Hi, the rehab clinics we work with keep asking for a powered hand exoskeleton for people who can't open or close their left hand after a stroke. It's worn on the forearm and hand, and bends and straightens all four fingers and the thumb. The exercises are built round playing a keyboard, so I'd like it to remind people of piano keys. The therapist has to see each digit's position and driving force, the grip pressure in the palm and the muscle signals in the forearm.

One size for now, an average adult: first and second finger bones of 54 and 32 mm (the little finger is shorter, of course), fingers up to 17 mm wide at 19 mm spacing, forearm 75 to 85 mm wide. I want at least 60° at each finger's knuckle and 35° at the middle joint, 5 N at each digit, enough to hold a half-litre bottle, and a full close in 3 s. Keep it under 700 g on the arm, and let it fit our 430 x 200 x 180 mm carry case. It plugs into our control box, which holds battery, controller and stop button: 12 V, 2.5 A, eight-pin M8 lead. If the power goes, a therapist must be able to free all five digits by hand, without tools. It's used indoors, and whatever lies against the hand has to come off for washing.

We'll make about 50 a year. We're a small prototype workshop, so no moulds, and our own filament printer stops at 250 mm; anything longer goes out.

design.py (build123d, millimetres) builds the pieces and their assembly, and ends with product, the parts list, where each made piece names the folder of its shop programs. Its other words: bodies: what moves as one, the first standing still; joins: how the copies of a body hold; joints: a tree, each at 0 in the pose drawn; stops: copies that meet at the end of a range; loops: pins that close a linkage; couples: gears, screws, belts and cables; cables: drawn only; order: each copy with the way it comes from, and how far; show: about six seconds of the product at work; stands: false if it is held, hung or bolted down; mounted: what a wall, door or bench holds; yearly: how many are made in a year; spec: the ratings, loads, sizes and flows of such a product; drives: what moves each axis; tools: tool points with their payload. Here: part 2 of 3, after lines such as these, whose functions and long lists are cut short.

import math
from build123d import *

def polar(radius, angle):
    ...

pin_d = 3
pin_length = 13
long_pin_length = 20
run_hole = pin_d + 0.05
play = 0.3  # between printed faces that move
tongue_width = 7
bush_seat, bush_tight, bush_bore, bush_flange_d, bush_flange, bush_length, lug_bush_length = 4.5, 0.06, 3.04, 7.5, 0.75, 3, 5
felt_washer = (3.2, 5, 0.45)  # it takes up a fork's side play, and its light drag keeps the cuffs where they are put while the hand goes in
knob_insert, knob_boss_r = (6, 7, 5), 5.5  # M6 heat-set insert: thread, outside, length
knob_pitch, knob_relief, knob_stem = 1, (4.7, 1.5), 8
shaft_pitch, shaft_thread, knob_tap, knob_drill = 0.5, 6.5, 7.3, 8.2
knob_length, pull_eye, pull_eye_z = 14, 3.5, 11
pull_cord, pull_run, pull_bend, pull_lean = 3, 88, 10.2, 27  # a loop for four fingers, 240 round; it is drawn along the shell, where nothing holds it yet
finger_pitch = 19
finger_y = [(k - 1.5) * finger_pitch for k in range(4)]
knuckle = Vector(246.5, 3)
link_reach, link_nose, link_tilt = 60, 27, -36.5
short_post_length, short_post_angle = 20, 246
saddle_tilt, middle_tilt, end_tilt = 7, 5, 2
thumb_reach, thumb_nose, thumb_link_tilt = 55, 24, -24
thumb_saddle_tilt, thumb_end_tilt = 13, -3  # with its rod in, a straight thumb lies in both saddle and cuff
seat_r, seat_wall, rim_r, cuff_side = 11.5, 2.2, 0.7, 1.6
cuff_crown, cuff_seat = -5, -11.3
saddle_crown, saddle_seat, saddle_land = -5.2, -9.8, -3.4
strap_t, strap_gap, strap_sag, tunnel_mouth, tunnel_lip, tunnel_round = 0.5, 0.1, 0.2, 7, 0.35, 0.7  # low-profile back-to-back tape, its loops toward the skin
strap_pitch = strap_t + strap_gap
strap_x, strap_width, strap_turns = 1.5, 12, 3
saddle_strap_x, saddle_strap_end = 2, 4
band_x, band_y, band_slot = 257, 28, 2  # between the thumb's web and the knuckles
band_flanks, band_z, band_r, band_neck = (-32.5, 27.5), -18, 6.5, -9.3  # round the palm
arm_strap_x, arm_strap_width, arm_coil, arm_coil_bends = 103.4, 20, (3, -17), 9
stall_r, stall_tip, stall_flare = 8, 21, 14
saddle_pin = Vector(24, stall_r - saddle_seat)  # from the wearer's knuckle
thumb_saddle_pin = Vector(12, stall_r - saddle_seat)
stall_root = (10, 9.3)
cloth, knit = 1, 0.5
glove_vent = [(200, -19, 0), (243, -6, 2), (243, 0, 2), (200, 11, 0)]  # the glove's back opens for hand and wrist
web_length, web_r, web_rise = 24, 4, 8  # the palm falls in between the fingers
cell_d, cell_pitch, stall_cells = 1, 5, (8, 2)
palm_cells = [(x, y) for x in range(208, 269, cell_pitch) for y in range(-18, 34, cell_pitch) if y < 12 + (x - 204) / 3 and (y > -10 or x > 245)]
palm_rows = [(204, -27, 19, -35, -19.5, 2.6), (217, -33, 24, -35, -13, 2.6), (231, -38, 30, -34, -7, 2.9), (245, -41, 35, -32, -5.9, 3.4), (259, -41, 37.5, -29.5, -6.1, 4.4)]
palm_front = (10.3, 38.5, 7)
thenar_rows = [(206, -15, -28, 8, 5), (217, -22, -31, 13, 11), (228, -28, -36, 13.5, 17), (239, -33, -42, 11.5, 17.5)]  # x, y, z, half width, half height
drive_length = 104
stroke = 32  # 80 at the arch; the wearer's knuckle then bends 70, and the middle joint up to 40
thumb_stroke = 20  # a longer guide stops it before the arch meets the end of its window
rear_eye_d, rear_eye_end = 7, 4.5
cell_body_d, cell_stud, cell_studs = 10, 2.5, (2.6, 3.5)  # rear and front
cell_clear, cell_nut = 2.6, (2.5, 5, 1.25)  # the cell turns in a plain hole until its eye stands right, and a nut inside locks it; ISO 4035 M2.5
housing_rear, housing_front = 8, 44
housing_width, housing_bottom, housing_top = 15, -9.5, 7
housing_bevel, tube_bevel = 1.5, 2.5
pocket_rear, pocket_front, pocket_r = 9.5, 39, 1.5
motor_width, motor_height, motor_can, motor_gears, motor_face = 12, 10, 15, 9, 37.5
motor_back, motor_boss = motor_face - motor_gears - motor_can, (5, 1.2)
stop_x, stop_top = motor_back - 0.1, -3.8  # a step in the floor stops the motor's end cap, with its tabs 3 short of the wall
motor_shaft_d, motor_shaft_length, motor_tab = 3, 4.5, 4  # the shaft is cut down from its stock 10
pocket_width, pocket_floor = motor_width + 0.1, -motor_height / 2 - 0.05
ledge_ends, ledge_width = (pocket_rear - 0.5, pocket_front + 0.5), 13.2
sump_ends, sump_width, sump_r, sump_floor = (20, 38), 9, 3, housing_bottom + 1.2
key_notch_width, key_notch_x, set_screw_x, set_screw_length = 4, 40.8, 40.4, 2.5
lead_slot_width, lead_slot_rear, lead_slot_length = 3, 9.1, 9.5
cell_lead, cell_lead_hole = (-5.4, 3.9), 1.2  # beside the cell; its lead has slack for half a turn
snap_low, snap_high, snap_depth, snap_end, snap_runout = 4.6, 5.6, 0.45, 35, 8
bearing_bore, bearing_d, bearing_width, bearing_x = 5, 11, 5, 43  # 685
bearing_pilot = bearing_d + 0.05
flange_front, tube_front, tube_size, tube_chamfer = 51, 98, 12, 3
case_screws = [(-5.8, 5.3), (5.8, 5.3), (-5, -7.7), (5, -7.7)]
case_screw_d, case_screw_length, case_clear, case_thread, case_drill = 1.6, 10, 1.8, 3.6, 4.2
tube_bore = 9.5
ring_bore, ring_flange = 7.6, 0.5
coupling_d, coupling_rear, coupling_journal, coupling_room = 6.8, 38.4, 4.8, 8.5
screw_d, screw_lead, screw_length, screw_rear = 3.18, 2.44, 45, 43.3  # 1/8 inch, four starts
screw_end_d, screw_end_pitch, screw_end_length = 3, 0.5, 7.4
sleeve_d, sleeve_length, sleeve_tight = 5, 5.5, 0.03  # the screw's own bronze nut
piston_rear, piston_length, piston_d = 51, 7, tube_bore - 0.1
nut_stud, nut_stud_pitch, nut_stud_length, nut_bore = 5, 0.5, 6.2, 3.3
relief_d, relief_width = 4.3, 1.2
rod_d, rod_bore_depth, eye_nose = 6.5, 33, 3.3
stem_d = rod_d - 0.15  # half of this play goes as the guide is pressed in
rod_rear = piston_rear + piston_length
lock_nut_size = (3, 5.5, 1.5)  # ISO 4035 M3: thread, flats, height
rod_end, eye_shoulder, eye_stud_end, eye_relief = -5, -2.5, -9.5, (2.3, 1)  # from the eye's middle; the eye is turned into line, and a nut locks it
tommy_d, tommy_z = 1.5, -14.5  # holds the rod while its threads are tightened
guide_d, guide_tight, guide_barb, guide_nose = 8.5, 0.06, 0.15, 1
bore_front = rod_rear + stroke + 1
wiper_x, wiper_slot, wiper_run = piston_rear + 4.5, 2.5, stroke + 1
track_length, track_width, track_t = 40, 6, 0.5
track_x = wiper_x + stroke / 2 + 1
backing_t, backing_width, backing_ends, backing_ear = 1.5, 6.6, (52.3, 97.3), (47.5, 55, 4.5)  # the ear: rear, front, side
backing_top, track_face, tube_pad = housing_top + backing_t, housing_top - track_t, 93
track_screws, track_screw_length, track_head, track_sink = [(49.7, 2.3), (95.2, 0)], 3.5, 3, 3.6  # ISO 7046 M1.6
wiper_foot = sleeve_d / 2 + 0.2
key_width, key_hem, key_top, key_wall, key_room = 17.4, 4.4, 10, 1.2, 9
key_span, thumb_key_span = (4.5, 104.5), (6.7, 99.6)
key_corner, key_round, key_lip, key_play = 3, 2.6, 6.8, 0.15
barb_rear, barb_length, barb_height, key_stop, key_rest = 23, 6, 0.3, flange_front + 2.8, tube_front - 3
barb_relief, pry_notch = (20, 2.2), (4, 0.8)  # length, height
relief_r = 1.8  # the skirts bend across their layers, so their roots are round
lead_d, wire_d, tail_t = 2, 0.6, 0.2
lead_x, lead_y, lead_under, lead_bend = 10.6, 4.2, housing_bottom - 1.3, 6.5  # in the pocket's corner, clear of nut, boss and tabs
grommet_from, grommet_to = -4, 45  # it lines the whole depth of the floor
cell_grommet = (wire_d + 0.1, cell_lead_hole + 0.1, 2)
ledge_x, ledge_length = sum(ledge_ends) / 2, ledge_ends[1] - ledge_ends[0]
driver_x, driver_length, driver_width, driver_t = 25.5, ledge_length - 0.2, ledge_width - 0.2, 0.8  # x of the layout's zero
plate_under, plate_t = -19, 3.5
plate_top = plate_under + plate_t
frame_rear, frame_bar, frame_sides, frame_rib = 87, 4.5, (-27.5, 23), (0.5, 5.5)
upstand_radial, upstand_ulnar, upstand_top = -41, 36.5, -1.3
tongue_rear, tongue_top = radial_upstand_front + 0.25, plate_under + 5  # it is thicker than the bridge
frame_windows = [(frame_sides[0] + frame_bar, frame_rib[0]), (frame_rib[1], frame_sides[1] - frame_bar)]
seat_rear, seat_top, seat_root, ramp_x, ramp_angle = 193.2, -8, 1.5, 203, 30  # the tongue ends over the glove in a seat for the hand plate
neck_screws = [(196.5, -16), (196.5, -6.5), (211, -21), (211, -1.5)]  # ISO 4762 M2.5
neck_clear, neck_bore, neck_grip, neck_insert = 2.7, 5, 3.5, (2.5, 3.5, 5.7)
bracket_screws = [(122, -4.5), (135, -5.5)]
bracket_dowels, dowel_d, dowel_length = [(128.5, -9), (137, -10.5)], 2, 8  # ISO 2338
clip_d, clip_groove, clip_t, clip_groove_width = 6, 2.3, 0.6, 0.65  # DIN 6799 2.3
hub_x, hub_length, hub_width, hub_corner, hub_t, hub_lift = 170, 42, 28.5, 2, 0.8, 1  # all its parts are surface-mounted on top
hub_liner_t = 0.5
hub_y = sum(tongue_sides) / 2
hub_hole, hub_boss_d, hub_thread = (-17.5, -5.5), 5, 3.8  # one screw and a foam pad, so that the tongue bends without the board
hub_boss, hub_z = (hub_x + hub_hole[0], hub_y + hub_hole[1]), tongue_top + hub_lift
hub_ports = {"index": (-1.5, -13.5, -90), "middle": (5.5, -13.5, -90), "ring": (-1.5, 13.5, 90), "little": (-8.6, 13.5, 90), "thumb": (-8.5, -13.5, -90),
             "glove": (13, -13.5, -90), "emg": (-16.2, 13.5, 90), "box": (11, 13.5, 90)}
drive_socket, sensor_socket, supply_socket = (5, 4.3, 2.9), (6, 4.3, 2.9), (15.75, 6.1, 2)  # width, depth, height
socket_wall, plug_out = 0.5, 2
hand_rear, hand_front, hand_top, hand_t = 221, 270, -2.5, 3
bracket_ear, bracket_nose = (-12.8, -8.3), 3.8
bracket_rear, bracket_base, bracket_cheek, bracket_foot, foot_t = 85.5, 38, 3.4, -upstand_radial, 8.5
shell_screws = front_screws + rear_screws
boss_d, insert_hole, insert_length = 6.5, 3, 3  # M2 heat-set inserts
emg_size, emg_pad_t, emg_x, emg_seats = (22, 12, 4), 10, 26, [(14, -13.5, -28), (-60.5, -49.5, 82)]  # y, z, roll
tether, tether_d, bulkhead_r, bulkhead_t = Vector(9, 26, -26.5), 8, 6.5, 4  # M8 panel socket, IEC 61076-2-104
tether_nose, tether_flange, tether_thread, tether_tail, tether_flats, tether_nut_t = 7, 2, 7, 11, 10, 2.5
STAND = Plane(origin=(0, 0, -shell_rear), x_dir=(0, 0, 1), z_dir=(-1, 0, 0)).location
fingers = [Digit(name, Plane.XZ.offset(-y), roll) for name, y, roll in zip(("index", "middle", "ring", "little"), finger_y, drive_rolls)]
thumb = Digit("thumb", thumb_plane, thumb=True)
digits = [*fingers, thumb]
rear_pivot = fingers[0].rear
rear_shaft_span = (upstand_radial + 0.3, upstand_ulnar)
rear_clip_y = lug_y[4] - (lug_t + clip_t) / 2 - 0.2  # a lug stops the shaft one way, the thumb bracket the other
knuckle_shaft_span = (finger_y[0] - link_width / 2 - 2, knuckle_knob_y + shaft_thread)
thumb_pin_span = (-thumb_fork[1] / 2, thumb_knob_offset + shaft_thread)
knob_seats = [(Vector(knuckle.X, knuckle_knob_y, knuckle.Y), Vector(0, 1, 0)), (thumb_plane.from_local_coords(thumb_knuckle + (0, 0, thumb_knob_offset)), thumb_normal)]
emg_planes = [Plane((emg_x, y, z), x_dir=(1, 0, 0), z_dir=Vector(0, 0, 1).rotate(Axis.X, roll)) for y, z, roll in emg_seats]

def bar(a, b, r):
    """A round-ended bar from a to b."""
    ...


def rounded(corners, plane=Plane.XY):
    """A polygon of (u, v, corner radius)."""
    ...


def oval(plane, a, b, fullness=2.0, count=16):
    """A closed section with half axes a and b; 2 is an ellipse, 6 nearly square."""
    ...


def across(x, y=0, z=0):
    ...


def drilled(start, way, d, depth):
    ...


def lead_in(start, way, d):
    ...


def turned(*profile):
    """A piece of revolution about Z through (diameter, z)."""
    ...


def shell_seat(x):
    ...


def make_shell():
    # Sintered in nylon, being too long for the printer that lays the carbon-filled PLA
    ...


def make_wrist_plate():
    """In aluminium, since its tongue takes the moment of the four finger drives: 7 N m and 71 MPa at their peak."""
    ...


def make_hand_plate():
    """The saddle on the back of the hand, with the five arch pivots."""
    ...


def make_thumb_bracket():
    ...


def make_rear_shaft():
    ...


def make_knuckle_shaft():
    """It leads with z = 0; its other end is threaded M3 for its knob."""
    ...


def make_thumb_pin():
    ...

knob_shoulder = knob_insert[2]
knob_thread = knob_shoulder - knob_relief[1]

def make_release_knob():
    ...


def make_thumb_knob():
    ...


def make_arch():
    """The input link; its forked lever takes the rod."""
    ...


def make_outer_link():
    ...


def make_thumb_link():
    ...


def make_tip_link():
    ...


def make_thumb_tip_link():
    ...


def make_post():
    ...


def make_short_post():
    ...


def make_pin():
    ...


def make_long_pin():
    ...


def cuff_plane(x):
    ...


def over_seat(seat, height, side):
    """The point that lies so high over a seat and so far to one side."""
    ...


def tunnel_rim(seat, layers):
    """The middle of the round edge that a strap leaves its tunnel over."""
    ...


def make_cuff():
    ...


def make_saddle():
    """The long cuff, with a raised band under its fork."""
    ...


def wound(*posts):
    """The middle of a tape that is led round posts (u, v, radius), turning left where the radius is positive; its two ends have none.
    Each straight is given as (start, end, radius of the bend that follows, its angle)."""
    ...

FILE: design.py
def tape(plane, width, path):
    with BuildPart() as strap:
        with BuildSketch(plane):
            with BuildLine():
                flanks = []
                for side in (-1, 1):
                    lines = [Edge.make_line(a, b) for a, b, _, _ in path]
                    flanks.append([Line(*[p + (line % 0).rotate(Axis.Z, 90) * side * strap_t / 2 for p in (line @ 0, line @ 1)]) for line in lines])
                    for before, after in zip(flanks[-1], flanks[-1][1:]):
                        TangentArc(before @ 1, after @ 0, tangent=before % 1)
                Line(flanks[0][0] @ 0, flanks[1][0] @ 0)
                Line(flanks[0][-1] @ 1, flanks[1][-1] @ 1)
            make_face()
        extrude(amount=width / 2, both=True)
    return strap.part


def layer(k):
    """How far the middle of a tape's k-th turn lies from what it is wound on."""
    return (k + 0.5) * strap_pitch


def over_wall(seat, k):
    """The post that stands for a seat's wall under the k-th turn."""
    return 0, seat - seat_r + strap_sag, seat_r + seat_wall + layer(k) - strap_sag


def strap_tape():
    rim, r = tunnel_rim(cuff_seat, strap_turns), seat_wall / 2
    turns = [post for k in range(strap_turns) for post in ((rim.X, rim.Y, r + layer(k)), over_wall(cuff_seat, k), (-rim.X, rim.Y, r + layer(k)))]
    return cuff_plane(strap_x), strap_width, wound((2 - rim.X, rim.Y - r + strap_sag, 0), *turns, (rim.X, rim.Y - r - layer(strap_turns), 0))


def make_strap():
    """Always wound the same way, so that its loops lap its own hooks. It stands wound shut; let out to one turn, it goes round a thumb of 24 and laps by 30."""
    return tape(*strap_tape())


def saddle_tape():
    rim, r, axis = tunnel_rim(saddle_seat, 1), seat_wall / 2, -saddle_pin.Y
    inner, outer = stall_r + layer(0), stall_r + layer(1)
    far = over_seat(saddle_seat, r, outer - r - layer(0))
    return cuff_plane(saddle_strap_x), strap_width, wound(
        (-inner, axis + saddle_strap_end, 0), (0, axis, inner), (rim.X, rim.Y, r + layer(0)), over_wall(saddle_seat, 0),
        (-far.X, far.Y, r + layer(0)), (0, axis, outer), (outer, axis + saddle_strap_end, 0))


def make_saddle_strap():
    """Once round the gloved digit and lapped under it; on a thumb of 21 it still laps by 19"""
    return tape(*saddle_tape())


band_post = (band_y - band_slot / 2 - 0.2, 1.5 * strap_t)  # y and radius of the bend over a slot's edge


def band_tape():
    side, r = band_post
    high, neck = hand_top + layer(0) - r, side + 2 * r
    return across(band_x), strap_width, wound(
        (side - 1, high + r, 0), (-side, high, r), (-neck, band_neck, -r), *[(y, band_z, band_r) for y in band_flanks], (neck, band_neck, -r),
        (side, high + strap_pitch, r), (-side, high + r + strap_pitch, 0))


def make_glove_band():
    """It doesn't stretch, and holds the hand plate down on the hand against 64 N at the rated force and 112 at the limit. It goes round the palm
    inside the glove, and its ends come up through two buttonholes and the plate, and lap by 53 on top"""
    return tape(*band_tape())


def stall_section(plane, inset):
    return Wire([Edge.make_ellipse(stall_root[0] - inset, stall_root[1] - inset, plane)])


def make_finger_stall():
    """One open-ended finger of the glove, with two rows of pressure cells."""
    length = saddle_pin.X + stall_tip
    with BuildPart() as stall:
        for inset, mode in ((0, Mode.ADD), (knit, Mode.SUBTRACT)):
            neck = Wire([Edge.make_circle(stall_r - inset, across(stall_flare))])
            add(Solid.make_loft([stall_section(across(0), inset), neck]), mode=mode)
            add(drilled((stall_flare, 0, 0), (1, 0, 0), 2 * (stall_r - inset), length - stall_flare), mode=mode)
        with BuildSketch(Plane.XZ):
            with Locations((length / 2, 0)):
                with GridLocations(cell_pitch, cell_pitch, *stall_cells):
                    Circle(cell_d / 2)
        extrude(amount=12, mode=Mode.SUBTRACT)
    return stall.part


def make_thumb_stall():
    with BuildPart() as stall:
        with BuildSketch(Plane.YZ):
            Circle(stall_r)
            Circle(stall_r - knit, mode=Mode.SUBTRACT)
        extrude(amount=thumb_saddle_pin.X + stall_tip)
    return stall.part


def joint_plane(digit, lateral=0):
    """Square to the digit at the wearer's knuckle."""
    return Plane(digit.plane.location * Location((digit.joint.X, digit.joint.Y, lateral), (0, 0, digit.saddle_tilt)) * across(0).location)


def make_glove():
    """Palm, back and ball of the thumb, with the pressure matrix in the palm."""
    front, root = joint_plane(fingers[0], finger_y[0]), joint_plane(thumb)
    front = Plane(front.origin, x_dir=(0, 1, 0), z_dir=front.z_dir)

    def palm(inset):
        rows = [oval(across(x, (y0 + y1) / 2, (z0 + z1) / 2), (y1 - y0) / 2 - inset, (z1 - z0) / 2 - inset, n) for x, y0, y1, z0, z1, n in palm_rows]
        return Solid.make_loft([*rows, oval(front.offset(-inset), palm_front[1] - inset, palm_front[0] - inset, palm_front[2])]).cut(*webs(inset))

    def webs(inset):
        starts = [front.from_local_coords((y + finger_pitch / 2, -palm_front[0], 1)) for y in finger_y[:-1]]
        way = polar(1, 180 + saddle_tilt + web_rise)
        return [Solid.make_cone(web_r + inset, inset + 0.3, web_length, Plane(start, z_dir=(way.X, 0, way.Y))) for start in starts]

    def thenar(inset):
        rows = [oval(Plane((x, y, z), x_dir=(0, -1, 0), z_dir=(1, 0, 0)), a - inset, b - inset) for x, y, z, a, b in thenar_rows]
        return Solid.make_loft([*rows, oval(root, stall_r - inset, stall_r - inset)])

    with BuildPart() as glove:
        add(palm(0))
        add(thenar(0))
        add(palm(cloth), mode=Mode.SUBTRACT)
        add(thenar(cloth), mode=Mode.SUBTRACT)
        for finger in fingers:
            extrude(Face(stall_section(joint_plane(finger), cloth + 0.3)), amount=2 * cloth, both=True, mode=Mode.SUBTRACT)
        extrude(rounded(glove_vent, Plane.XY.offset(palm_rows[0][4] - 4)), amount=20, dir=(0, 0, 1), mode=Mode.SUBTRACT)
        with Locations([(band_x, side * sum(band_post), band_neck - 1) for side in (-1, 1)]):  # buttonholes for the palm strap
            Box(strap_width + 0.4, strap_t + 0.05, -band_neck, align=(Align.CENTER, Align.CENTER, Align.MIN), mode=Mode.SUBTRACT)
        add([Solid.make_cylinder(cell_d / 2, 20, Plane((x, y, -18 - (270 - x) / 7), x_dir=(0, 1, 0), z_dir=(0, 0, -1))) for x, y in palm_cells], mode=Mode.SUBTRACT)
    return glove.part


# Drive
def make_drive_housing():
    with BuildPart() as housing:
        with BuildSketch(Plane.YZ.offset(housing_rear)):
            with Locations((0, (housing_top + housing_bottom) / 2)):
                Rectangle(housing_width, housing_top - housing_bottom)
        extrude(amount=housing_front - housing_rear)
        chamfer(housing.edges().filter_by(Axis.X).group_by(Axis.Z)[0], housing_bevel)
        for rear, floor in ((pocket_rear, stop_top), (stop_x, pocket_floor)):
            with BuildSketch(Plane.XY.offset(floor)):
                with Locations(((rear + pocket_front) / 2, 0)):
                    RectangleRounded(pocket_front - rear, pocket_width, pocket_r)
                add(bar((pocket_front - 4, 0), (key_notch_x, 0), key_notch_width / 2))
            extrude(amount=20, mode=Mode.SUBTRACT)
        with BuildSketch(Plane.XY.offset(sump_floor)):  # the gearbox lies on the rails beside this
            with Locations((sum(sump_ends) / 2, 0)):
                RectangleRounded(sump_ends[1] - sump_ends[0], sump_width, sump_r)
        extrude(amount=-sump_floor, mode=Mode.SUBTRACT)
        with BuildSketch(Plane.XY.offset(housing_top - driver_t)):  # ledge for the driver board
            with Locations((ledge_x, 0)):
                RectangleRounded(ledge_length, ledge_width, pocket_r)
        extrude(amount=driver_t, mode=Mode.SUBTRACT)
        with BuildSketch(Plane.XY.offset(housing_bottom)):  # way out for the lead
            with Locations((lead_slot_rear + lead_slot_length / 2, lead_y)):
                SlotOverall(lead_slot_length, lead_slot_width)
        extrude(amount=stop_top + play - housing_bottom, mode=Mode.SUBTRACT)
        with BuildSketch(Plane.XY.offset(snap_low)):  # grooves for the key; they run out short of the case screws
            for side in (-1, 1):
                y = side * (housing_width / 2 - snap_depth + snap_runout)
                add(bar((0, y), (snap_end, y), snap_runout))
        extrude(amount=snap_high - snap_low, mode=Mode.SUBTRACT)
        add(drilled((housing_front, 0, 0), (-1, 0, 0), bearing_pilot, housing_front - bearing_x), mode=Mode.SUBTRACT)
        add(lead_in((housing_front, 0, 0), (-1, 0, 0), bearing_pilot), mode=Mode.SUBTRACT)
        add(drilled((housing_front, 0, 0), (-1, 0, 0), coupling_room, housing_front - coupling_rear + 0.4), mode=Mode.SUBTRACT)
        add(drilled((housing_rear, 0, 0), (1, 0, 0), cell_clear, pocket_rear - housing_rear), mode=Mode.SUBTRACT)
        add(drilled((housing_rear, *cell_lead), (1, 0, 0), cell_lead_hole, pocket_rear - housing_rear + 1), mode=Mode.SUBTRACT)
        add([drilled((housing_front, y, z), (-1, 0, 0), case_screw_d, case_drill) for y, z in case_screws], mode=Mode.SUBTRACT)
    return housing.part


tube_flat = tube_size - tube_chamfer - housing_top
tube_side = [(tube_size / 2 - tube_bevel, -tube_size / 2), (tube_size / 2, tube_bevel - tube_size / 2), (tube_size / 2, tube_size / 2 - tube_chamfer), (tube_flat, housing_top)]


def make_drive_tube():
    half = tube_size / 2
    with BuildPart() as tube:
        with BuildSketch(Plane.YZ.offset(housing_front)):
            with Locations((0, (housing_top + housing_bottom) / 2)):
                Rectangle(housing_width, housing_top - housing_bottom)
        extrude(amount=flange_front - housing_front)
        with BuildSketch(Plane.YZ.offset(flange_front)):  # the upper corners clear the screw heads
            Polygon(*tube_side, *[(-y, z) for y, z in tube_side[::-1]])
        extrude(amount=tube_front - flange_front)
        with Locations((flange_front, 0, half)):  # room for the position track
            Box(tube_pad - flange_front, tube_size, half, align=(Align.MIN, Align.CENTER, Align.MIN), mode=Mode.SUBTRACT)
        add([drilled((x, y, housing_top), (0, 0, -1), case_screw_d, half) for x, y in track_screws], mode=Mode.SUBTRACT)
        for d, end in ((bearing_d, bearing_x + bearing_width + ring_flange), (tube_bore, bore_front), (guide_d, tube_front)):
            add(drilled((housing_front, 0, 0), (1, 0, 0), d, end - housing_front), mode=Mode.SUBTRACT)
        add(lead_in((housing_front, 0, 0), (1, 0, 0), bearing_d), mode=Mode.SUBTRACT)
        add([drilled((housing_front, y, z), (1, 0, 0), case_clear, flange_front - housing_front) for y, z in case_screws], mode=Mode.SUBTRACT)
        with BuildSketch():  # the wiper runs in this slot
            with Locations((wiper_x + stroke / 2, 0)):
                SlotCenterToCenter(wiper_run, wiper_slot)
        extrude(amount=half, mode=Mode.SUBTRACT)
    return tube.part


backing_outline = [(backing_ends[0], -backing_width / 2), (backing_ends[0], 0), (backing_ear[0], 0), (backing_ear[0], backing_ear[2]), backing_ear[1:],
                   (backing_ear[1] + 2, backing_width / 2), (backing_ends[1], backing_width / 2), (backing_ends[1], -backing_width / 2)]


def make_track_plate():
    """The rigid base of the position track, which is stuck under it and faces the wiper; the track's tail passes beside the ear."""
    with BuildPart() as plate:
        with BuildSketch():
            Polygon(*backing_outline[::-1], align=None)
        extrude(amount=backing_t)
        with Locations([(x, y, backing_t) for x, y in track_screws]):
            CounterSinkHole(case_clear / 2, track_sink / 2, counter_sink_angle=90)
    return plate.part


def key_cover(rear, front):
    with BuildPart() as key:
        with BuildSketch(Plane.XY.offset(key_hem)):
            with Locations(((rear + front) / 2, 0)):
                RectangleRounded(front - rear, key_width, key_corner)
        extrude(amount=key_top - key_hem)
        fillet(key.edges().group_by(Axis.Z)[-1], key_round)
        with BuildSketch(Plane.XY.offset(key_hem)):
            with Locations(((rear + front) / 2, 0)):
                RectangleRounded(front - rear - 2 * key_wall, housing_width + 2 * key_play, 0.5 if rear > 5 else 1.8)
        extrude(amount=housing_top - key_hem, mode=Mode.SUBTRACT)
        with BuildSketch(Plane.XY.offset(housing_top)):  # room over the board, whose edges the key holds down
            with Locations(((rear + front) / 2, 0)):
                RectangleRounded(front - rear - 4, driver_width - 0.8, 1)
        extrude(amount=key_room - housing_top, mode=Mode.SUBTRACT)
        add(drilled((0, 0, 0), (1, 0, 0), cell_body_d + 1, drive_length + 5), mode=Mode.SUBTRACT)
        with BuildSketch(Plane.XZ):  # the lip clears the lever
            Polygon((tube_front - 1, key_hem), (drive_length - 2.5, key_lip), (drive_length + 5, key_lip), (drive_length + 5, key_hem))
        extrude(amount=key_width, both=True, mode=Mode.SUBTRACT)
        wall, barb = housing_width / 2 + key_play, housing_width / 2 - barb_height
        barb_section = [(wall, key_hem), (wall - 0.1, key_hem), (barb, snap_high - barb_height), (wall, snap_high + key_play)]  # on at 22 degrees, off at 45
        with BuildSketch(Plane.YZ.offset(barb_rear + barb_length / 2)) as relief:  # lets skirts and roof spring
            with Locations((0, housing_top)):
                Rectangle(2 * wall, barb_relief[1], align=(Align.CENTER, Align.MIN))
            fillet(relief.vertices().group_by(Axis.Y)[-1], relief_r)
        extrude(amount=barb_relief[0] / 2, both=True, mode=Mode.SUBTRACT)
        with Locations((barb_rear - 1, 0, key_hem)):  # for a blade
            Box(pry_notch[0], key_width, pry_notch[1], align=(Align.MAX, Align.CENTER, Align.MIN), mode=Mode.SUBTRACT)
        for side in (-1, 1):  # barbs and stops
            with BuildSketch(Plane.YZ.offset(barb_rear)):
                Polygon(*[(side * y, z) for y, z in barb_section])
            extrude(amount=barb_length, dir=(1, 0, 0))
            with Locations((key_stop, side * (wall - 1.5), key_room)):
                Box(2, 3, key_room - snap_high, align=(Align.CENTER, Align.CENTER, Align.MAX))
        with Locations((key_rest, 0, key_room)):  # rests on the track plate
            Box(3, 2 * wall, key_room - backing_top, align=(Align.CENTER, Align.CENTER, Align.MAX))
    return key.part


def make_key():
    return key_cover(*key_span)


def make_thumb_key():
    return key_cover(*thumb_key_span)


motor_socket_d = motor_shaft_d + 0.02
coupling_hub = bearing_x - coupling_rear
coupling_length = coupling_hub + coupling_journal
coupling_socket = motor_face + motor_shaft_length - coupling_rear + 0.4
coupling_profile = [(0, 0), (coupling_d - 0.4, 0), (coupling_d, 0.2), (coupling_d, coupling_hub), (bearing_bore, coupling_hub), (bearing_bore, coupling_length - 0.3), (bearing_bore - 0.6, coupling_length), (0, coupling_length)]


def make_coupling():
    """Joins the motor's flatted shaft to the lead screw, and carries the thrust bearing."""
    with BuildPart() as coupling:
        add(turned(*coupling_profile))
        add(drilled((0, 0, 0), (0, 0, 1), motor_socket_d, coupling_socket), mode=Mode.SUBTRACT)
        add(drilled((0, 0, 0), (0, 0, 1), screw_end_d, coupling_length), mode=Mode.SUBTRACT)
        add(drilled((0, 0, set_screw_x - coupling_rear), (-1, 0, 0), 2, coupling_d), mode=Mode.SUBTRACT)
    return coupling.part


nut_length = piston_length + nut_stud_length
nut_profile = [(0, 0), (piston_d - 0.6, 0), (piston_d, 0.3), (piston_d, piston_length), (relief_d, piston_length), (relief_d, piston_length + relief_width),
               (nut_stud, piston_length + relief_width), (nut_stud, nut_length - 0.35), (nut_stud - 0.7, nut_length), (0, nut_length)]


def make_drive_nut():
    """Holds the screw's nut, runs in the tube's bore, and carries the wiper."""
    with BuildPart() as nut:
        add(turned(*nut_profile))
        for d, depth in ((nut_bore, nut_length), (sleeve_d, sleeve_length)):
            add(drilled((0, 0, 0), (0, 0, 1), d, depth), mode=Mode.SUBTRACT)
        add(lead_in((0, 0, 0), (0, 0, 1), sleeve_d), mode=Mode.SUBTRACT)
        add(drilled((0, 0, wiper_x - piston_rear), (-1, 0, 0), 2, piston_d), mode=Mode.SUBTRACT)
    return nut.part


rod_tail, rod_thread = rod_rear - drive_length, nut_stud_length + 1
rod_eye_profile = [(0, eye_stud_end), (screw_end_d - 0.7, eye_stud_end), (screw_end_d, eye_stud_end + 0.35), (screw_end_d, eye_shoulder - eye_relief[1]), (eye_relief[0], eye_shoulder - eye_relief[1]),
                   (eye_relief[0], eye_shoulder), (stem_d - 2, eye_shoulder), (stem_d, eye_shoulder + 1), (stem_d, eye_nose - 1), (stem_d - 2, eye_nose), (0, eye_nose)]
eye_tap = rod_end - eye_stud_end + 1.5
rear_eye_profile = [(0, -eye_nose), (rear_eye_d - 2, -eye_nose), (rear_eye_d, 1 - eye_nose), (rear_eye_d, rear_eye_end - 0.3), (rear_eye_d - 0.6, rear_eye_end), (0, rear_eye_end)]


def make_push_rod():
    """Hollow for the lead screw, and tapped for its eye, which lies at the origin."""
    with BuildPart() as rod:
        add(drilled((0, 0, rod_tail), (0, 0, 1), stem_d, rod_end - rod_tail))
        for d, depth in ((nut_stud - nut_stud_pitch, rod_bore_depth), (nut_stud, rod_thread), (screw_end_d - screw_end_pitch, rod_end - rod_tail)):
            add(drilled((0, 0, rod_tail), (0, 0, 1), d, depth), mode=Mode.SUBTRACT)
        add(drilled((0, 0, rod_end), (0, 0, -1), screw_end_d, eye_tap), mode=Mode.SUBTRACT)
        add(drilled((0, -rod_d, tommy_z), (0, 1, 0), tommy_d, 2 * rod_d), mode=Mode.SUBTRACT)
    return rod.part


def make_rod_eye():
    with BuildPart() as eye:
        add(turned(*rod_eye_profile))
        add(drilled((0, -rod_d, 0), (0, 1, 0), run_hole, 2 * rod_d), mode=Mode.SUBTRACT)
    return eye.part


def make_rear_eye():
    """It is screwed tight on the load cell's rear stud, and turns with the cell until that is locked."""
    with BuildPart() as eye:
        add(turned(*rear_eye_profile))
        add(drilled((0, -rear_eye_d, 0), (0, 1, 0), run_hole, 2 * rear_eye_d), mode=Mode.SUBTRACT)
        add(drilled((0, 0, 0), (0, 0, 1), cell_stud, rear_eye_end), mode=Mode.SUBTRACT)
    return eye.part


def guide_profile(travel):
    """It goes in from behind, and z = 0 is the tube's front. Its flange is the front stop, and its barb springs out beyond the tube."""
    step, stop, seat = bore_front - tube_front, rod_rear + travel - tube_front, guide_d + guide_tight
    return [(rod_d + 0.4, guide_nose), (guide_d - 0.4, guide_nose), (guide_d + 2 * guide_barb, 0.2), (guide_d + 2 * guide_barb, 0.05), (seat, 0.05), (seat, step),
            (piston_d, step), (piston_d, stop), (rod_d, stop), (rod_d, guide_nose - 0.2)]


def make_rod_guide():
    return turned(*guide_profile(stroke))


def make_thumb_guide():
    return turned(*guide_profile(thumb_stroke))


ring_length = piston_rear - bearing_x - bearing_width
ring_profile = [(ring_bore, ring_length), (piston_d - 0.4, ring_length), (piston_d, ring_length - 0.2), (piston_d, ring_flange), (bearing_d - 0.1, ring_flange), (bearing_d - 0.1, 0), (ring_bore, 0)]


def make_stop_ring():
    """The rear stop: it keeps the drive nut off the turning lock nut, and its flange holds the bearing's outer ring."""
    return turned(*ring_profile)


def make_driver_board():
    with BuildPart() as board:
        with BuildSketch():
            with Locations((ledge_x - driver_x, 0)):
                RectangleRounded(driver_length, driver_width, pocket_r)
        extrude(amount=driver_t)
    return board.part


def make_hub_board():
    with BuildPart() as board:
        with BuildSketch():
            RectangleRounded(hub_length, hub_width, hub_corner)
            with Locations(hub_hole):
                Circle(1.1, mode=Mode.SUBTRACT)
        extrude(amount=hub_t)
    return board.part


pad_notch = (hub_hole[0] + hub_boss_d / 2 + 0.5, hub_hole[1] - hub_boss_d / 2 - 0.5, hub_hole[1] + hub_boss_d / 2 + 0.5)  # front, two sides

hub_pad_outline = [(-hub_length / 2, -hub_width / 2), (-hub_length / 2, pad_notch[1]), pad_notch[:2], pad_notch[::2], (-hub_length / 2, pad_notch[2]),
                   (-hub_length / 2, hub_width / 2), (hub_length / 2, hub_width / 2), (hub_length / 2, -hub_width / 2)]
emg_pad_outline = [(u * emg_size[0] / 2, v * emg_size[1] / 2) for u, v in ((-1, -1), (-1, 1), (1, 1), (1, -1))]


def flat_pad(outline, thickness):
    with BuildPart() as pad:
        with BuildSketch():
            Polygon(*outline[::-1], align=None)
        extrude(amount=thickness)
    return pad.part


def make_hub_pad():
    """Closed-cell foam, adhesive on both faces: it carries the hub board"""
    return flat_pad(hub_pad_outline, hub_lift - hub_liner_t)


def make_hub_liner():
    """Self-adhesive PET: a hard insulator between the board and the wrist plate, which also shuts the slot against sweat"""
    return flat_pad(hub_pad_outline, hub_liner_t)


def make_emg_pad():
    return flat_pad(emg_pad_outline, emg_pad_t)


# Bought parts
def make_motor():
    """N20 gear motor; the shaft is along X."""
    with BuildPart() as motor:
        with BuildSketch(Plane.YZ):
            Rectangle(motor_width, motor_height)
        extrude(amount=-motor_gears)
        with BuildSketch(Plane.YZ.offset(-motor_gears)):
            Circle(motor_width / 2)
            Rectangle(motor_width, motor_height, mode=Mode.INTERSECT)
        extrude(amount=-motor_can)
        with Locations([(-motor_gears - motor_can - 0.5, side * motor_tab, 0) for side in (-1, 1)]):
            Box(1, 0.4, 1.5)
        add([drilled((0, 0, 0), (1, 0, 0), 4, 0.7), drilled((motor_back - motor_face, 0, 0), (-1, 0, 0), *motor_boss)])
        add(drilled((1, 0, 0), (-1, 0, 0), motor_shaft_d + 0.04, 7), mode=Mode.SUBTRACT)
    return motor.part


def make_motor_shaft():
    with BuildPart() as shaft:
        add(drilled((-5.9, 0, 0), (1, 0, 0), motor_shaft_d, motor_shaft_length + 5.9))
        with Locations((motor_shaft_length, 0, 2)):
            Box(7, motor_shaft_d, 2, mode=Mode.SUBTRACT)
    return shaft.part


def ring(bore, outside, width):
    return turned((bore, 0), (outside, 0), (outside, width), (bore, width))


def make_load_cell():
    body, (rear, front) = housing_rear - rear_eye_end, cell_studs
    return turned((0, -rear), (cell_stud, -rear), (cell_stud, 0), (cell_body_d, 0), (cell_body_d, body), (cell_stud, body), (cell_stud, body + front), (0, body + front))


def make_wiper():
    return turned((0, wiper_foot), (2, wiper_foot), (2, track_face - 0.8), (1.2, track_face - 0.8), (1.2, track_face - 0.2), (0.8, track_face), (0, track_face))


def lead_arc(angle):
    """The lead's place and heading, so far round its bend in the housing's floor."""
    way = polar(1, angle)
    return (lead_x + lead_bend * (1 - way.X), lead_y, lead_under + lead_bend * (1 - way.Y)), (way.Y, 0, -way.X)


def make_lead_grommet():
    start, heading = lead_arc(grommet_from)
    with BuildPart() as grommet:
        with BuildSketch(Plane(start, z_dir=heading)):
            Circle(lead_slot_width / 2 + 0.1)
            Circle(lead_d / 2, mode=Mode.SUBTRACT)
        revolve(axis=Axis((lead_x + lead_bend, 0, lead_under + lead_bend), (0, -1, 0)), revolution_arc=grommet_to - grommet_from)
    return grommet.part


def make_track():
    with BuildPart() as track:
        Box(track_length, track_width, track_t, align=(Align.CENTER, Align.CENTER, Align.MIN))
    return track.part


def make_emg_sensor():
    with BuildPart() as sensor:
        with BuildSketch():
            RectangleRounded(*emg_size[:2], 2)
        extrude(amount=-emg_size[2])
        with BuildSketch(Plane.XY.offset(-emg_size[2])):
            with GridLocations(14, 1, 2, 1):
                SlotOverall(9, 3, rotation=90)
        extrude(amount=-0.8)
    return sensor.part


def plug_nose(width, depth, height):
    """What goes into a socket that looks along X; the two steps key it."""
    half, low, high = width / 2 - socket_wall, socket_wall, height - socket_wall
    with BuildPart() as nose:
        with BuildSketch(Plane.YZ):
            Polygon((-half, low), (half, low), (half, height / 2), (half - 0.4, height / 2), (half - 0.4, high), (0.4 - half, high), (0.4 - half, height / 2), (-half, height / 2))
        extrude(amount=-0.7 * depth)
    return nose.part


def socket(width, depth, height):
    with BuildPart() as body:
        Box(depth, width, height, align=(Align.MAX, Align.CENTER, Align.MIN))
        add(plug_nose(width, depth, height), mode=Mode.SUBTRACT)
    return body.part


def plug(width, depth, height):
    with BuildPart() as body:
        with Locations((0, 0, height / 2)):
            Box(plug_out, width - 2 * socket_wall, height - 0.2, align=(Align.MIN, Align.CENTER, Align.CENTER))
        add(plug_nose(width + 0.04, depth, height))
    return body.part


def make_dowel():
    return turned((0, 0), (dowel_d - 0.4, 0), (dowel_d, 0.2), (dowel_d, dowel_length - 0.2), (dowel_d - 0.4, dowel_length), (0, dowel_length))


def socket_screw(profile, key, top, depth):
    with BuildPart() as screw:
        add(turned(*profile))
        with BuildSketch(Plane.XY.offset(top)):
            RegularPolygon(key / 2, 6, major_radius=False)
        extrude(amount=-depth, mode=Mode.SUBTRACT)
    return screw.part


def cap_screw(d, head, length):
    return socket_screw([(0, -length), (0.75 * d, -length), (d, 0.12 * d - length), (d, 0), (head, 0), (head, 0.9 * d), (head - 0.2, d), (0, d)], 1.5 if d <= 2 else 2, d, 0.55 * d)


def flat_screw(length):
    return socket_screw([(0, -length), (1.6, -length), (2, 0.2 - length), (2, -1.24), (4.48, 0), (0, 0)], 1.3, 0, 0.9)


def make_set_screw():
    return socket_screw([(0, -set_screw_length), (1.5, -set_screw_length), (2, 0.24 - set_screw_length), (2, 0), (0, 0)], 0.9, 0, 0.8)


def make_track_screw():
    d, length = case_screw_d, track_screw_length
    return socket_screw([(0, -length), (0.75 * d, -length), (d, 0.12 * d - length), (d, (d - track_sink) / 2), (track_head, (track_head - track_sink) / 2), (track_head, 0), (0, 0)], 0.9, 0, 0.6)


def make_lead_screw():
    shoulder = screw_end_length - screw_length
    return turned((0, -screw_length), (screw_end_d - 0.7, -screw_length), (screw_end_d, 0.36 - screw_length), (screw_end_d, shoulder), (screw_d, shoulder + 0.1), (screw_d, 0), (0, 0))


def make_screw_nut():
    bore, seat = screw_d + 0.04, sleeve_d + sleeve_tight
    return turned((bore, 0), (seat, 0), (seat, sleeve_length - 0.9), (sleeve_d - 0.3, sleeve_length - 0.6), (sleeve_d - 0.3, sleeve_length), (bore, sleeve_length))


def make_bush():
    """Its flange bears at z = 0."""
    seat, end = bush_seat + bush_tight, bush_length - bush_flange
    return turned((bush_bore, -bush_flange), (bush_flange_d, -bush_flange), (bush_flange_d, 0), (seat, 0), (seat, end - 0.3), (seat - 0.4, end), (bush_bore + 0.4, end), (bush_bore, end - 0.3))


def make_lug_bush():
    seat, end = bush_seat + bush_tight, lug_bush_length / 2
    half = [(bush_bore, end - 0.3), (bush_bore + 0.4, end), (seat - 0.4, end), (seat, end - 0.3)]
    return turned(*half, *[(d, -z) for d, z in half[::-1]])


def make_pull_loop():
    """Two straight runs of cord between two half rings."""
    with BuildPart() as pull:
        with Locations([(side * pull_run / 2, 0, 0) for side in (-1, 1)]):
            Torus(pull_bend, pull_cord / 2)
        Box(pull_run, 3 * pull_bend, pull_cord + 1, mode=Mode.SUBTRACT)
        add([drilled((-pull_run / 2, side * pull_bend, 0), (1, 0, 0), pull_cord, pull_run) for side in (-1, 1)])
    return pull.part


def make_tether_socket():
    """Its flange bears at z = 0, and the control box's lead screws onto its nose."""
    with BuildPart() as body:
        add(turned((0, 1 - tether_flange), (5.6, 1 - tether_flange), (5.6, -tether_nose), (tether_d, -tether_nose), (tether_d, tether_thread), (6, tether_thread), (6, tether_tail), (0, tether_tail)))
        with BuildSketch():
            RegularPolygon(tether_flats / 2, 6, major_radius=False)
            Circle(tether_d / 2, mode=Mode.SUBTRACT)
        extrude(amount=-tether_flange)
    return body.part


def hex_nut(d, flats, height):
    with BuildPart() as nut:
        with BuildSketch():
            RegularPolygon(flats / 2, 6, major_radius=False)
            Circle(d / 2, mode=Mode.SUBTRACT)
        extrude(amount=height)
    return nut.part


def make_tether_nut():
    return hex_nut(tether_d, tether_flats, tether_nut_t)


def make_forearm_strap():
    """Worn, it goes under the forearm, round the other bar and back, where its hook tab grips its own loop face"""
    inner, outer, r = frame_windows[0][0], frame_sides[0] - 0.4, layer(0)
    middle = plate_top + layer(1) + strap_pitch * (arm_coil_bends + 1) / 2
    coil = [(arm_coil[k % 2], middle + k % 2 * r, strap_pitch * (arm_coil_bends + 1 - k) / 2) for k in range(arm_coil_bends)]
    return tape(across(arm_strap_x), arm_strap_width, wound(
        (outer + 0.5, plate_top + r, 0), (inner, plate_top, -r), (inner, plate_under, -r), (outer, plate_under, -r), (outer, plate_top + strap_pitch, -r),
        *coil, (arm_coil[1] + 1, middle + strap_pitch, 0)))


def make_lock_nut():
    return hex_nut(*lock_nut_size)


def heat_insert(d, outside, length):
    return turned((d, 0), (d, -length), (outside, -length), (outside, 0))


def make_clip():
    with BuildPart() as clip:
        with BuildSketch():
            Circle(clip_d / 2)
            Circle(clip_groove / 2, mode=Mode.SUBTRACT)
            Polygon((0, -0.97), (3, -1.3), (3, 1.3), (0, 0.97), mode=Mode.SUBTRACT)
        extrude(amount=clip_t)
    return clip.part


def facing(point, way):
    """A place in the hand frame whose z looks that way."""
    return STAND * Plane(point, z_dir=way).location


def clip_at(pivot, y, mouth):
    return STAND * Plane((pivot.X, y - clip_t / 2, pivot.Y), x_dir=mouth, z_dir=(0, 1, 0)).location


down, up = (0, 0, -1), (0, 0, 1)
ports = {name: STAND * Pos(hub_x + x, hub_y + y, hub_z + hub_t) * Rot(0, 0, look) for name, (x, y, look) in hub_ports.items()}
cuff_places = [(f, f.middle, middle_tilt) for f in fingers] + [(d, d.end, d.end_tilt) for d in digits]
pin_places = [*[(d, p) for name in ("lever", "top", "post", "saddle", "tip") for d in digits for p in [getattr(d, name)]],
              *[(f, f.short_post) for f in fingers], *[(d, p) for d, p, _ in cuff_places]]
drag_places = [*[(d, d.tip) for d in digits], *[(f, f.short_post) for f in fingers], *[(d, p) for d, p, _ in cuff_places], *[(d, d.top) for d in digits]]
emg_places = [STAND * seat.location * Pos(0, 0, -emg_pad_t) for seat in emg_planes]
knob_places = [STAND * Plane(knob_seats[0][0], x_dir=(1, 0, 0), z_dir=knob_seats[0][1]).location, facing(*knob_seats[1])]
pull_loop_place = knob_places[0] * Pos(0, 0, pull_eye_z) * Rot(pull_lean, 0, 0) * Pos(knob_stem / 2 + 1 - pull_run / 2, pull_bend - (pull_eye - pull_cord) / 2 + 0.05, 0)
shell_places = [facing((x, y, shell_seat(x)), down) for x, y in shell_screws]
neck_places = [facing((x, y, seat_top), down) for x, y in neck_screws]

if __name__ == "__main__":
    arch, outer, tip, post, short_post, bush = make_arch(), make_outer_link(), make_tip_link(), make_post(), make_short_post(), make_bush()
    cuff, strap, saddle, saddle_strap, stall = make_cuff(), make_strap(), make_saddle(), make_saddle_strap(), make_finger_stall()
    lug_bush, rod_eye, emg_pad, screw_nut, track_plate, track_screw = make_lug_bush(), make_rod_eye(), make_emg_pad(), make_screw_nut(), make_track_plate(), make_track_screw()
    housing, tube, key, coupling, rod = make_drive_housing(), make_drive_tube(), make_key(), make_coupling(), make_push_rod()
    nut, rear_eye, guide, stop_ring, driver = make_drive_nut(), make_rear_eye(), make_rod_guide(), make_stop_ring(), make_driver_board()
    motor, motor_shaft, load_cell, wiper, track, emg = make_motor(), make_motor_shaft(), make_load_cell(), make_wiper(), make_track(), make_emg_sensor()
    inner_ring, outer_ring, washer = ring(bearing_bore, 6.9, bearing_width), ring(7.3, bearing_d, bearing_width), ring(3.2, 7, 0.5)
    lead_screw, lock_nut, set_screw, case_screw = make_lead_screw(), make_lock_nut(), make_set_screw(), cap_screw(case_screw_d, 3, case_screw_length)
    felt, lead_grommet, cell_sleeve, stud_nut, wide_insert = ring(*felt_washer), make_lead_grommet(), ring(*cell_grommet), hex_nut(*cell_nut), heat_insert(*knob_insert)
    socket_3, plug_3, socket_4, plug_4 = socket(*drive_socket), plug(*drive_socket), socket(*sensor_socket), plug(*sensor_socket)
    pin, dowel, insert, long_insert = make_pin(), make_dowel(), heat_insert(2, insert_hole, insert_length), heat_insert(*neck_insert)
    shell_screw, bracket_screw, neck_screw, hub_screw = flat_screw(6), flat_screw(12), cap_screw(neck_insert[0], 4.5, 8), cap_screw(2, 3.8, 4)
    assembly = Compound(children=[
        STAND * make_wrist_plate(),  # Wrist plate-1
        STAND * make_hand_plate(),  # Hand plate-1
        STAND * make_shell(),  # Shell-1
        STAND * make_thumb_bracket(),  # Thumb bracket-1
        STAND * make_glove(),  # Glove-1
        STAND * make_glove_band(),  # Glove band-1
        STAND * make_forearm_strap(),  # Forearm strap-1
        STAND * Pos(hub_x, hub_y, tongue_top) * make_hub_liner(),  # Hub liner-1
        STAND * Pos(hub_x, hub_y, tongue_top + hub_liner_t) * make_hub_pad(),  # Hub pad-1
        STAND * Pos(hub_x, hub_y, hub_z) * make_hub_board(),  # Hub board-1
        *[ports[d.name] * socket_3 for d in digits],  # Drive socket
        *[ports[d.name] * plug_3 for d in digits],  # Drive plug
        *[ports[name] * socket_4 for name in ("glove", "emg")],  # Sensor socket
        *[ports[name] * plug_4 for name in ("glove", "emg")],  # Sensor plug
        ports["box"] * socket(*supply_socket),  # Supply socket-1
        ports["box"] * plug(*supply_socket),  # Supply plug-1
        facing(tether, (1, 0, 0)) * make_tether_socket(),  # Tether socket-1
        facing(tether + (bulkhead_t, 0, 0), (1, 0, 0)) * make_tether_nut(),  # Tether nut-1
        facing((rear_pivot.X, rear_shaft_span[0], rear_pivot.Y), (0, 1, 0)) * make_rear_shaft(),  # Rear shaft-1
        facing((knuckle.X, knuckle_shaft_span[0], knuckle.Y), (0, 1, 0)) * make_knuckle_shaft(),  # Knuckle shaft-1
        clip_at(rear_pivot, rear_clip_y, down) * make_clip(),  # Shaft clip-1
        knob_places[0] * make_release_knob(),  # Release knob-1
        knob_places[1] * make_thumb_knob(),  # Thumb knob-1
        pull_loop_place * make_pull_loop(),  # Pull loop-1
        *[place * Pos(0, 0, knob_shoulder) * wide_insert for place in knob_places],  # Knob insert
        *[f.at(f.base) * lug_bush for f in fingers],  # Lug bush
        *[place * emg_pad for place in emg_places],  # EMG pad
        *[place * emg for place in emg_places],  # EMG sensor
        *[place * insert for place in shell_places],  # Shell insert
        *[place * Pos(0, 0, t) * shell_screw for place, t in zip(shell_places, [hand_t] * 2 + [plate_t] * 2)],  # Shell screw
        *[place * long_insert for place in neck_places],  # Neck insert
        *[place * Pos(0, 0, neck_grip) * neck_screw for place in neck_places],  # Neck screw
        *[facing((x, upstand_radial + plate_t, z), (0, -1, 0)) * dowel for x, z in bracket_dowels],  # Dowel
        *[facing((x, upstand_radial - foot_t, z), (0, -1, 0)) * bracket_screw for x, z in bracket_screws],  # Bracket screw
        facing((*hub_boss, hub_z + hub_t), up) * hub_screw,  # Hub screw-1
        *[d.at(d.base) * arch for d in digits],  # Arch
        *[d.at(d.base) * Rot(side, 0, 0) * Pos(0, 0, tongue_width / 2) * bush for d in digits for side in (180, 0)],  # Bush
        *[f.at(f.top, link_tilt) * outer for f in fingers],  # Outer link
        thumb.at(thumb.top, thumb_link_tilt) * make_thumb_link(),  # Thumb link-1
        *[f.at(f.tip) * tip for f in fingers],  # Tip link
        thumb.at(thumb.tip) * make_thumb_tip_link(),  # Thumb tip link-1
        *[d.at(d.post, d.post_angle) * post for d in digits],  # Post
        *[f.at(f.short_post, short_post_angle) * short_post for f in fingers],  # Short post
        *[d.at(d.saddle, d.saddle_tilt) * saddle for d in digits],  # Saddle
        *[d.at(d.saddle, d.saddle_tilt) * saddle_strap for d in digits],  # Saddle strap
        *[f.at(f.joint, saddle_tilt) * stall for f in fingers],  # Finger stall
        thumb.at(thumb.joint, thumb_saddle_tilt) * make_thumb_stall(),  # Thumb stall-1
        *[d.at(p, tilt) * cuff for d, p, tilt in cuff_places],  # Cuff
        *[d.at(p, tilt) * strap for d, p, tilt in cuff_places],  # Strap
        *[d.at(p, 0, -pin_length / 2) * pin for d, p in pin_places],  # Pin
        *[d.at(p) * Rot(side, 0, 0) * Pos(0, 0, tongue_width / 2) * felt for d, p in drag_places for side in (0, 180)],  # Felt washer
        thumb.at(thumb.base, 0, thumb_pin_span[0]) * make_thumb_pin(),  # Thumb pin-1
        thumb.at(thumb.rear, 0, bracket_ear[0] + long_pin_length) * Rot(180, 0, 0) * make_long_pin(),  # Long pin-1
        *[d.drive() * housing for d in digits],  # Drive housing
        *[d.drive() * tube for d in digits],  # Drive tube
        *[f.drive() * key for f in fingers],  # Key
        thumb.drive() * make_thumb_key(),  # Thumb key-1
        *[d.eye(0) * rear_eye for d in digits],  # Rear eye
        *[d.axial(rear_eye_end) * load_cell for d in digits],  # Load cell
        *[d.axial(pocket_rear) * stud_nut for d in digits],  # Cell nut
        *[d.drive(motor_face) * motor for d in digits],  # Motor
        *[d.drive(motor_face) * motor_shaft for d in digits],  # Motor shaft
        *[d.axial(coupling_rear) * coupling for d in digits],  # Coupling
        *[d.drive(set_screw_x, 0, 1 + set_screw_length) * set_screw for d in digits],  # Set screw
        *[d.axial(bearing_x) * inner_ring for d in digits],  # Inner ring
        *[d.axial(bearing_x) * outer_ring for d in digits],  # Outer ring
        *[d.axial(bearing_x + bearing_width) * washer for d in digits],  # Washer
        *[d.axial(bearing_x + bearing_width + 0.5) * lock_nut for d in digits],  # Lock nut
        *[d.axial(screw_rear + screw_length) * lead_screw for d in digits],  # Lead screw
        *[d.axial(piston_rear) * screw_nut for d in digits],  # Screw nut
        *[d.axial(bearing_x + bearing_width) * stop_ring for d in digits],  # Stop ring
        *[d.axial(piston_rear) * nut for d in digits],  # Drive nut
        *[d.eye(drive_length) * rod for d in digits],  # Push rod
        *[d.eye(drive_length) * rod_eye for d in digits],  # Rod eye
        *[d.eye(drive_length + rod_end) * lock_nut for d in digits],  # Eye nut
        *[f.axial(tube_front) * guide for f in fingers],  # Rod guide
        thumb.axial(tube_front) * make_thumb_guide(),  # Thumb guide-1
        *[d.axial(flange_front, y, z) * case_screw for d in digits for y, z in case_screws],  # Case screw
        *[d.drive() * lead_grommet for d in digits],  # Lead grommet
        *[d.axial(housing_rear, *cell_lead) * cell_sleeve for d in digits],  # Cell grommet
        *[d.drive(wiper_x) * wiper for d in digits],  # Wiper
        *[d.drive(track_x, 0, track_face) * track for d in digits],  # Position track
        *[d.drive(0, 0, housing_top) * track_plate for d in digits],  # Track plate
        *[d.drive(x, y, backing_top) * track_screw for d in digits for x, y in track_screws],  # Track screw
        *[d.drive(driver_x, 0, housing_top - driver_t) * driver for d in digits],  # Driver board
    ])


def copy(piece, *numbers):
    return [f"{piece}-{n}" for n in numbers]


def spot(place):
    return [round(v, 4) for v in place.position]


def way(place, local):
    return [round(v, 6) for v in (place * Pos(*local)).position - place.position]


def hand_way(*local):
    return way(STAND, local)


def made(folder, material, finish):
    return {"folder": folder, "material": material, "finish": finish}


def connector(name, grams):
    return {"bought": name, "material": "PA6", "finish": "black plastic", "grams": grams}


def thread(male, d, pitch, start, end):
    return {"male": male, "d": d, "pitch": pitch, "from": [0, 0, start], "to": [0, 0, end]}


def knob_end(span):
    return {"threads": [thread(True, pin_d, shaft_pitch, span[1] - span[0], span[1] - span[0] - shaft_thread)]}


white, charcoal, grey, black = "#f2f2f0 paint", "#2b2b2d plastic", "#4a4a4c plastic", "#303032 anodised aluminium"
motor_name = "N20 gear motor 12 V 0.75 A, 75:1, 450 rpm, 98 mNm stall, shaft cut to 4.5"
screw_name = f"miniature lead screw {screw_d} x {screw_lead} lead, 4 starts, {screw_length} long, one end M3, with its bronze sleeve nut"
glove_name = "fingerless sensor glove in stretch knit, open back, size M, palm pressure matrix 5 V 20 mA"
knob_threads = {"threads": [thread(False, pin_d, shaft_pitch, 0, knob_tap), thread(True, knob_insert[0], knob_pitch, knob_thread, 0)]}
# Wherever PLA is named, it is the carbon-filled grade
pieces = {
    "Wrist plate": made("wrist_plate", "aluminium 7075-T6", "#3a3a3c anodised aluminium"),
    "Hand plate": made("hand_plate", "PLA", charcoal),
    "Shell": made("shell", "PA12", white),
    "Thumb bracket": made("thumb_bracket", "PLA", charcoal),
    "Arch": made("arch", "PLA", white),
    "Outer link": made("outer_link", "PLA", white),
    "Thumb link": made("thumb_link", "PLA", white),
    "Tip link": made("tip_link", "PLA", white),
    "Thumb tip link": made("thumb_tip_link", "PLA", white),
    "Post": made("post", "PLA", white),
    "Short post": made("short_post", "PLA", white),
    "Saddle": made("saddle", "PLA", grey),
    "Cuff": made("cuff", "PLA", grey),
    "Key": made("key", "PLA", white),
    "Thumb key": made("thumb_key", "PLA", white),
    "Strap": made("strap", "fabric", "black fabric"),
    "Saddle strap": made("saddle_strap", "fabric", "#2a2a2c fabric"),
    "Glove band": made("glove_band", "fabric", "#2a2a2c fabric"),
    "Hub pad": made("hub_pad", "foam", "black foam"),
    "EMG pad": made("emg_pad", "foam", "white foam"),
    "Hub liner": made("hub_liner", "PET", "black plastic"),
    "Release knob": made("release_knob", "aluminium 6061-T6", black) | knob_threads,
    "Thumb knob": made("thumb_knob", "aluminium 6061-T6", black) | knob_threads,
    "Track plate": made("track_plate", "aluminium 5052-H32", "aluminium"),
    "Pin": made("pin", "stainless steel 303", "blackened steel"),
    "Long pin": made("long_pin", "stainless steel 303", "blackened steel"),
    "Thumb pin": made("thumb_pin", "stainless steel 303", "stainless steel") | knob_end(thumb_pin_span),
    "Rear shaft": made("rear_shaft", "stainless steel 303", "stainless steel"),
    "Knuckle shaft": made("knuckle_shaft", "stainless steel 303", "stainless steel") | knob_end(knuckle_shaft_span),
    "Drive housing": made("drive_housing", "aluminium 6061-T6", black),
    "Drive tube": made("drive_tube", "aluminium 6061-T6", black),
    "Rear eye": made("rear_eye", "aluminium 7075-T6", black),
    "Push rod": made("push_rod", "aluminium 7075-T6", black) | {"threads": [thread(False, nut_stud, nut_stud_pitch, rod_tail, rod_tail + rod_thread), thread(False, screw_end_d, screw_end_pitch, rod_end, rod_end - eye_tap)]},
    "Rod eye": made("rod_eye", "aluminium 7075-T6", black) | {"threads": [thread(True, screw_end_d, screw_end_pitch, eye_shoulder - eye_relief[1], eye_stud_end)]},
    "Coupling": made("coupling", "stainless steel 303", "stainless steel"),
    "Drive nut": made("drive_nut", "brass C360", "brass") | {"threads": [thread(True, nut_stud, nut_stud_pitch, piston_length + relief_width, nut_length)]},
    "Rod guide": made("rod_guide", "acetal (POM)", "black plastic"),
    "Thumb guide": made("thumb_guide", "acetal (POM)", "black plastic"),
    "Stop ring": made("stop_ring", "acetal (POM)", "black plastic"),
    "Driver board": made("driver_board", "FR4", "green plastic"),
    "Hub board": made("hub_board", "FR4", "black plastic"),
    "Glove": {"bought": glove_name, "material": "fabric", "finish": "#2a2a2c fabric", "grams": 14},
    "Finger stall": {"bought": glove_name, "material": "fabric", "finish": "#2a2a2c fabric", "grams": 1.5},
    "Thumb stall": {"bought": glove_name, "material": "fabric", "finish": "#2a2a2c fabric", "grams": 1},
    "Motor": {"bought": motor_name, "material": "steel", "finish": "zinc steel", "grams": 9},
    "Motor shaft": {"bought": motor_name, "material": "steel", "finish": "steel", "grams": 0.6},
    "Load cell": {"bought": "miniature load cell 100 N, 5 V bridge, M2.5 studs", "material": "stainless steel", "finish": "stainless steel", "grams": 2,
                  "threads": [thread(True, cell_stud, 0.45, 0, -cell_studs[0]), thread(True, cell_stud, 0.45, housing_rear - rear_eye_end, housing_rear - rear_eye_end + cell_studs[1])]},
    "Position track": {"bought": "membrane potentiometer 10 k, 35 mm travel, self-adhesive, tail with crimped solder pins", "material": "PET", "finish": "black plastic", "grams": 0.2},
    "Wiper": {"bought": "spring wiper M2 for membrane potentiometers", "material": "stainless steel", "finish": "stainless steel", "grams": 0.1, "threads": [thread(True, 2, 0.4, track_face - 0.8, wiper_foot)]},
    "EMG sensor": {"bought": "dry-electrode EMG sensor 5 V 5 mA", "material": "ABS", "finish": "white plastic", "grams": 2},
    "Lead grommet": {"bought": "silicone grommet sleeve 2 x 3.2 x 5.5", "material": "silicone", "finish": "black rubber", "grams": 0.03},
    "Cell grommet": {"bought": "silicone grommet sleeve 0.7 x 1.3 x 2", "material": "silicone", "finish": "black rubber", "grams": 0.01},
    "Felt washer": {"bought": "self-adhesive felt washer 3.2 x 5 x 0.45", "material": "felt", "finish": "white felt", "grams": 0.01},
    "Drive socket": connector("JST SH socket SM03B-SRSS-TB, 3 pins 1 A", 0.1),
    "Drive plug": connector("JST SH plug SHR-03V-S, 3 pins 1 A", 0.1),
    "Sensor socket": connector("JST SH socket SM04B-SRSS-TB, 4 pins 1 A", 0.1),
    "Sensor plug": connector("JST SH plug SHR-04V-S, 4 pins 1 A", 0.1),
    "Supply socket": connector("Molex Pico-Lock socket 504050-0891, surface mount, 8 pins 2 A", 0.3),
    "Supply plug": connector("Molex Pico-Lock plug 504051-0801, 8 pins 2 A", 0.2),
    "Tether socket": {"bought": "M8 panel socket, 8 pins 1.5 A, screw-locking", "material": "brass", "finish": "nickel", "grams": 3, "threads": [thread(True, tether_d, 0.5, 0, tether_thread)]},
    "Tether nut": {"bought": "panel nut M8 x 0.5, 10 across flats", "material": "brass", "finish": "nickel", "grams": 0.8, "threads": [thread(False, tether_d, 0.5, 0, tether_nut_t)]},
    "Forearm strap": {"bought": "low-profile loop strap 20 x 280 with a hook tab on the same face", "material": "fabric", "finish": "white fabric", "grams": 2},
    "Bush": {"bought": "self-lubricating polymer flange bush 3 x 4.5 x 3, ISO 3547 sizes", "material": "acetal (POM)", "finish": "white plastic", "grams": 0.07},
    "Lug bush": {"bought": "self-lubricating polymer bush 3 x 4.5 x 5, ISO 3547 sizes", "material": "acetal (POM)", "finish": "white plastic", "grams": 0.07},
    "Pull loop": {"bought": f"braided polyester cord {pull_cord}, sewn into a loop 240 round once it is through the knob", "material": "fabric", "finish": "black fabric", "grams": 1.5},
    "Inner ring": {"bought": "BEARING 685"},
    "Outer ring": {"bought": "BEARING 685"},
    "Lead screw": {"bought": screw_name, "material": "stainless steel", "finish": "stainless steel", "grams": 2.3,
                   "threads": [thread(True, screw_end_d, screw_end_pitch, screw_end_length - screw_length, -screw_length)]},
    "Screw nut": {"bought": screw_name, "material": "bronze", "finish": "bronze", "grams": 0.6},
    "Track screw": {"bought": f"countersunk screw M1.6 x {track_screw_length}, head as ISO 7046", "material": "steel", "finish": "zinc steel", "grams": 0.07,
                    "threads": [thread(True, case_screw_d, 0.35, -1, -track_screw_length)]},
    "Lock nut": {"bought": "ISO4035 M3"},
    "Eye nut": {"bought": "ISO4035 M3", "finish": "blackened steel"},
    "Cell nut": {"bought": "ISO4035 M2.5"},
    "Washer": {"bought": "ISO7089 M3"},
    "Set screw": {"bought": f"ISO4026 M2x{set_screw_length}"},
    "Case screw": {"bought": f"ISO4762 M1.6x{case_screw_length}", "finish": "blackened steel"},
    "Shell screw": {"bought": "ISO10642 M2x6", "finish": "blackened steel"},
    "Bracket screw": {"bought": "ISO10642 M2x12", "finish": "blackened steel"},
    "Neck screw": {"bought": "ISO4762 M2.5x8", "finish": "blackened steel"},
    "Hub screw": {"bought": "ISO4762 M2x4"},
    "Shell insert": {"bought": f"INSERT M2x{insert_length}"},
    "Neck insert": {"bought": f"INSERT M{neck_insert[0]}x{neck_insert[2]}"},
    "Knob insert": {"bought": f"INSERT M{knob_insert[0]}x{knob_insert[2]}"},
    "Dowel": {"bought": f"ISO2338 {dowel_d}x{dowel_length}"},
    "Shaft clip": {"bought": "DIN6799 2.3"},
}

bodies, joints, stops, loops, couples, drives, tools, modules = {"frame": ["Wrist plate-1"]}, [], [], [], [], [], [], []
joins = [["Glove band-1", "Glove-1", "sew"], ["Glove band-1", "Hand plate-1", "tie"], ["Forearm strap-1", "Wrist plate-1", "tie"],
         *[[f"EMG pad-{n}", piece, "glue"] for n in (1, 2) for piece in ("Shell-1", f"EMG sensor-{n}")],
         ["Hub liner-1", "Wrist plate-1", "glue"], ["Hub pad-1", "Hub liner-1", "glue"], ["Hub board-1", "Hub pad-1", "glue"],
         ["Long pin-1", "Thumb bracket-1", "press"], ["Dowel-1", "Wrist plate-1", "press"], ["Dowel-2", "Wrist plate-1", "press"], ["Shaft clip-1", "Rear shaft-1", "snap"]]
release_pins, knobs, lug_bushes = ["Knuckle shaft-1", "Thumb pin-1"], ["Release knob-1", "Thumb knob-1"], copy("Lug bush", 1, 2, 3, 4)
joins += [[knob, rod, "glue"] for knob, rod in zip(knobs, release_pins)]  # the glue is permanent threadlocker
joins += [["Pull loop-1", knobs[0], "tie"], *[[piece, "Hand plate-1", "press"] for piece in (*lug_bushes, *copy("Knob insert", 1, 2))]]
sockets = copy("Drive socket", 1, 2, 3, 4, 5) + copy("Sensor socket", 1, 2) + ["Supply socket-1"]
plugs = copy("Drive plug", 1, 2, 3, 4, 5) + copy("Sensor plug", 1, 2) + ["Supply plug-1"]
joins += [[s, "Hub board-1", "solder"] for s in sockets]
joins += [[p, s, "press"] for p, s in zip(plugs, sockets)]  # the plugs hold by their friction locks, and pull out
joins += [[f"{name} insert-{n}", host, "press"] for name, host in (("Shell", "Shell-1"), ("Neck", "Hand plate-1")) for n in (1, 2, 3, 4)]  # knurled and melted in
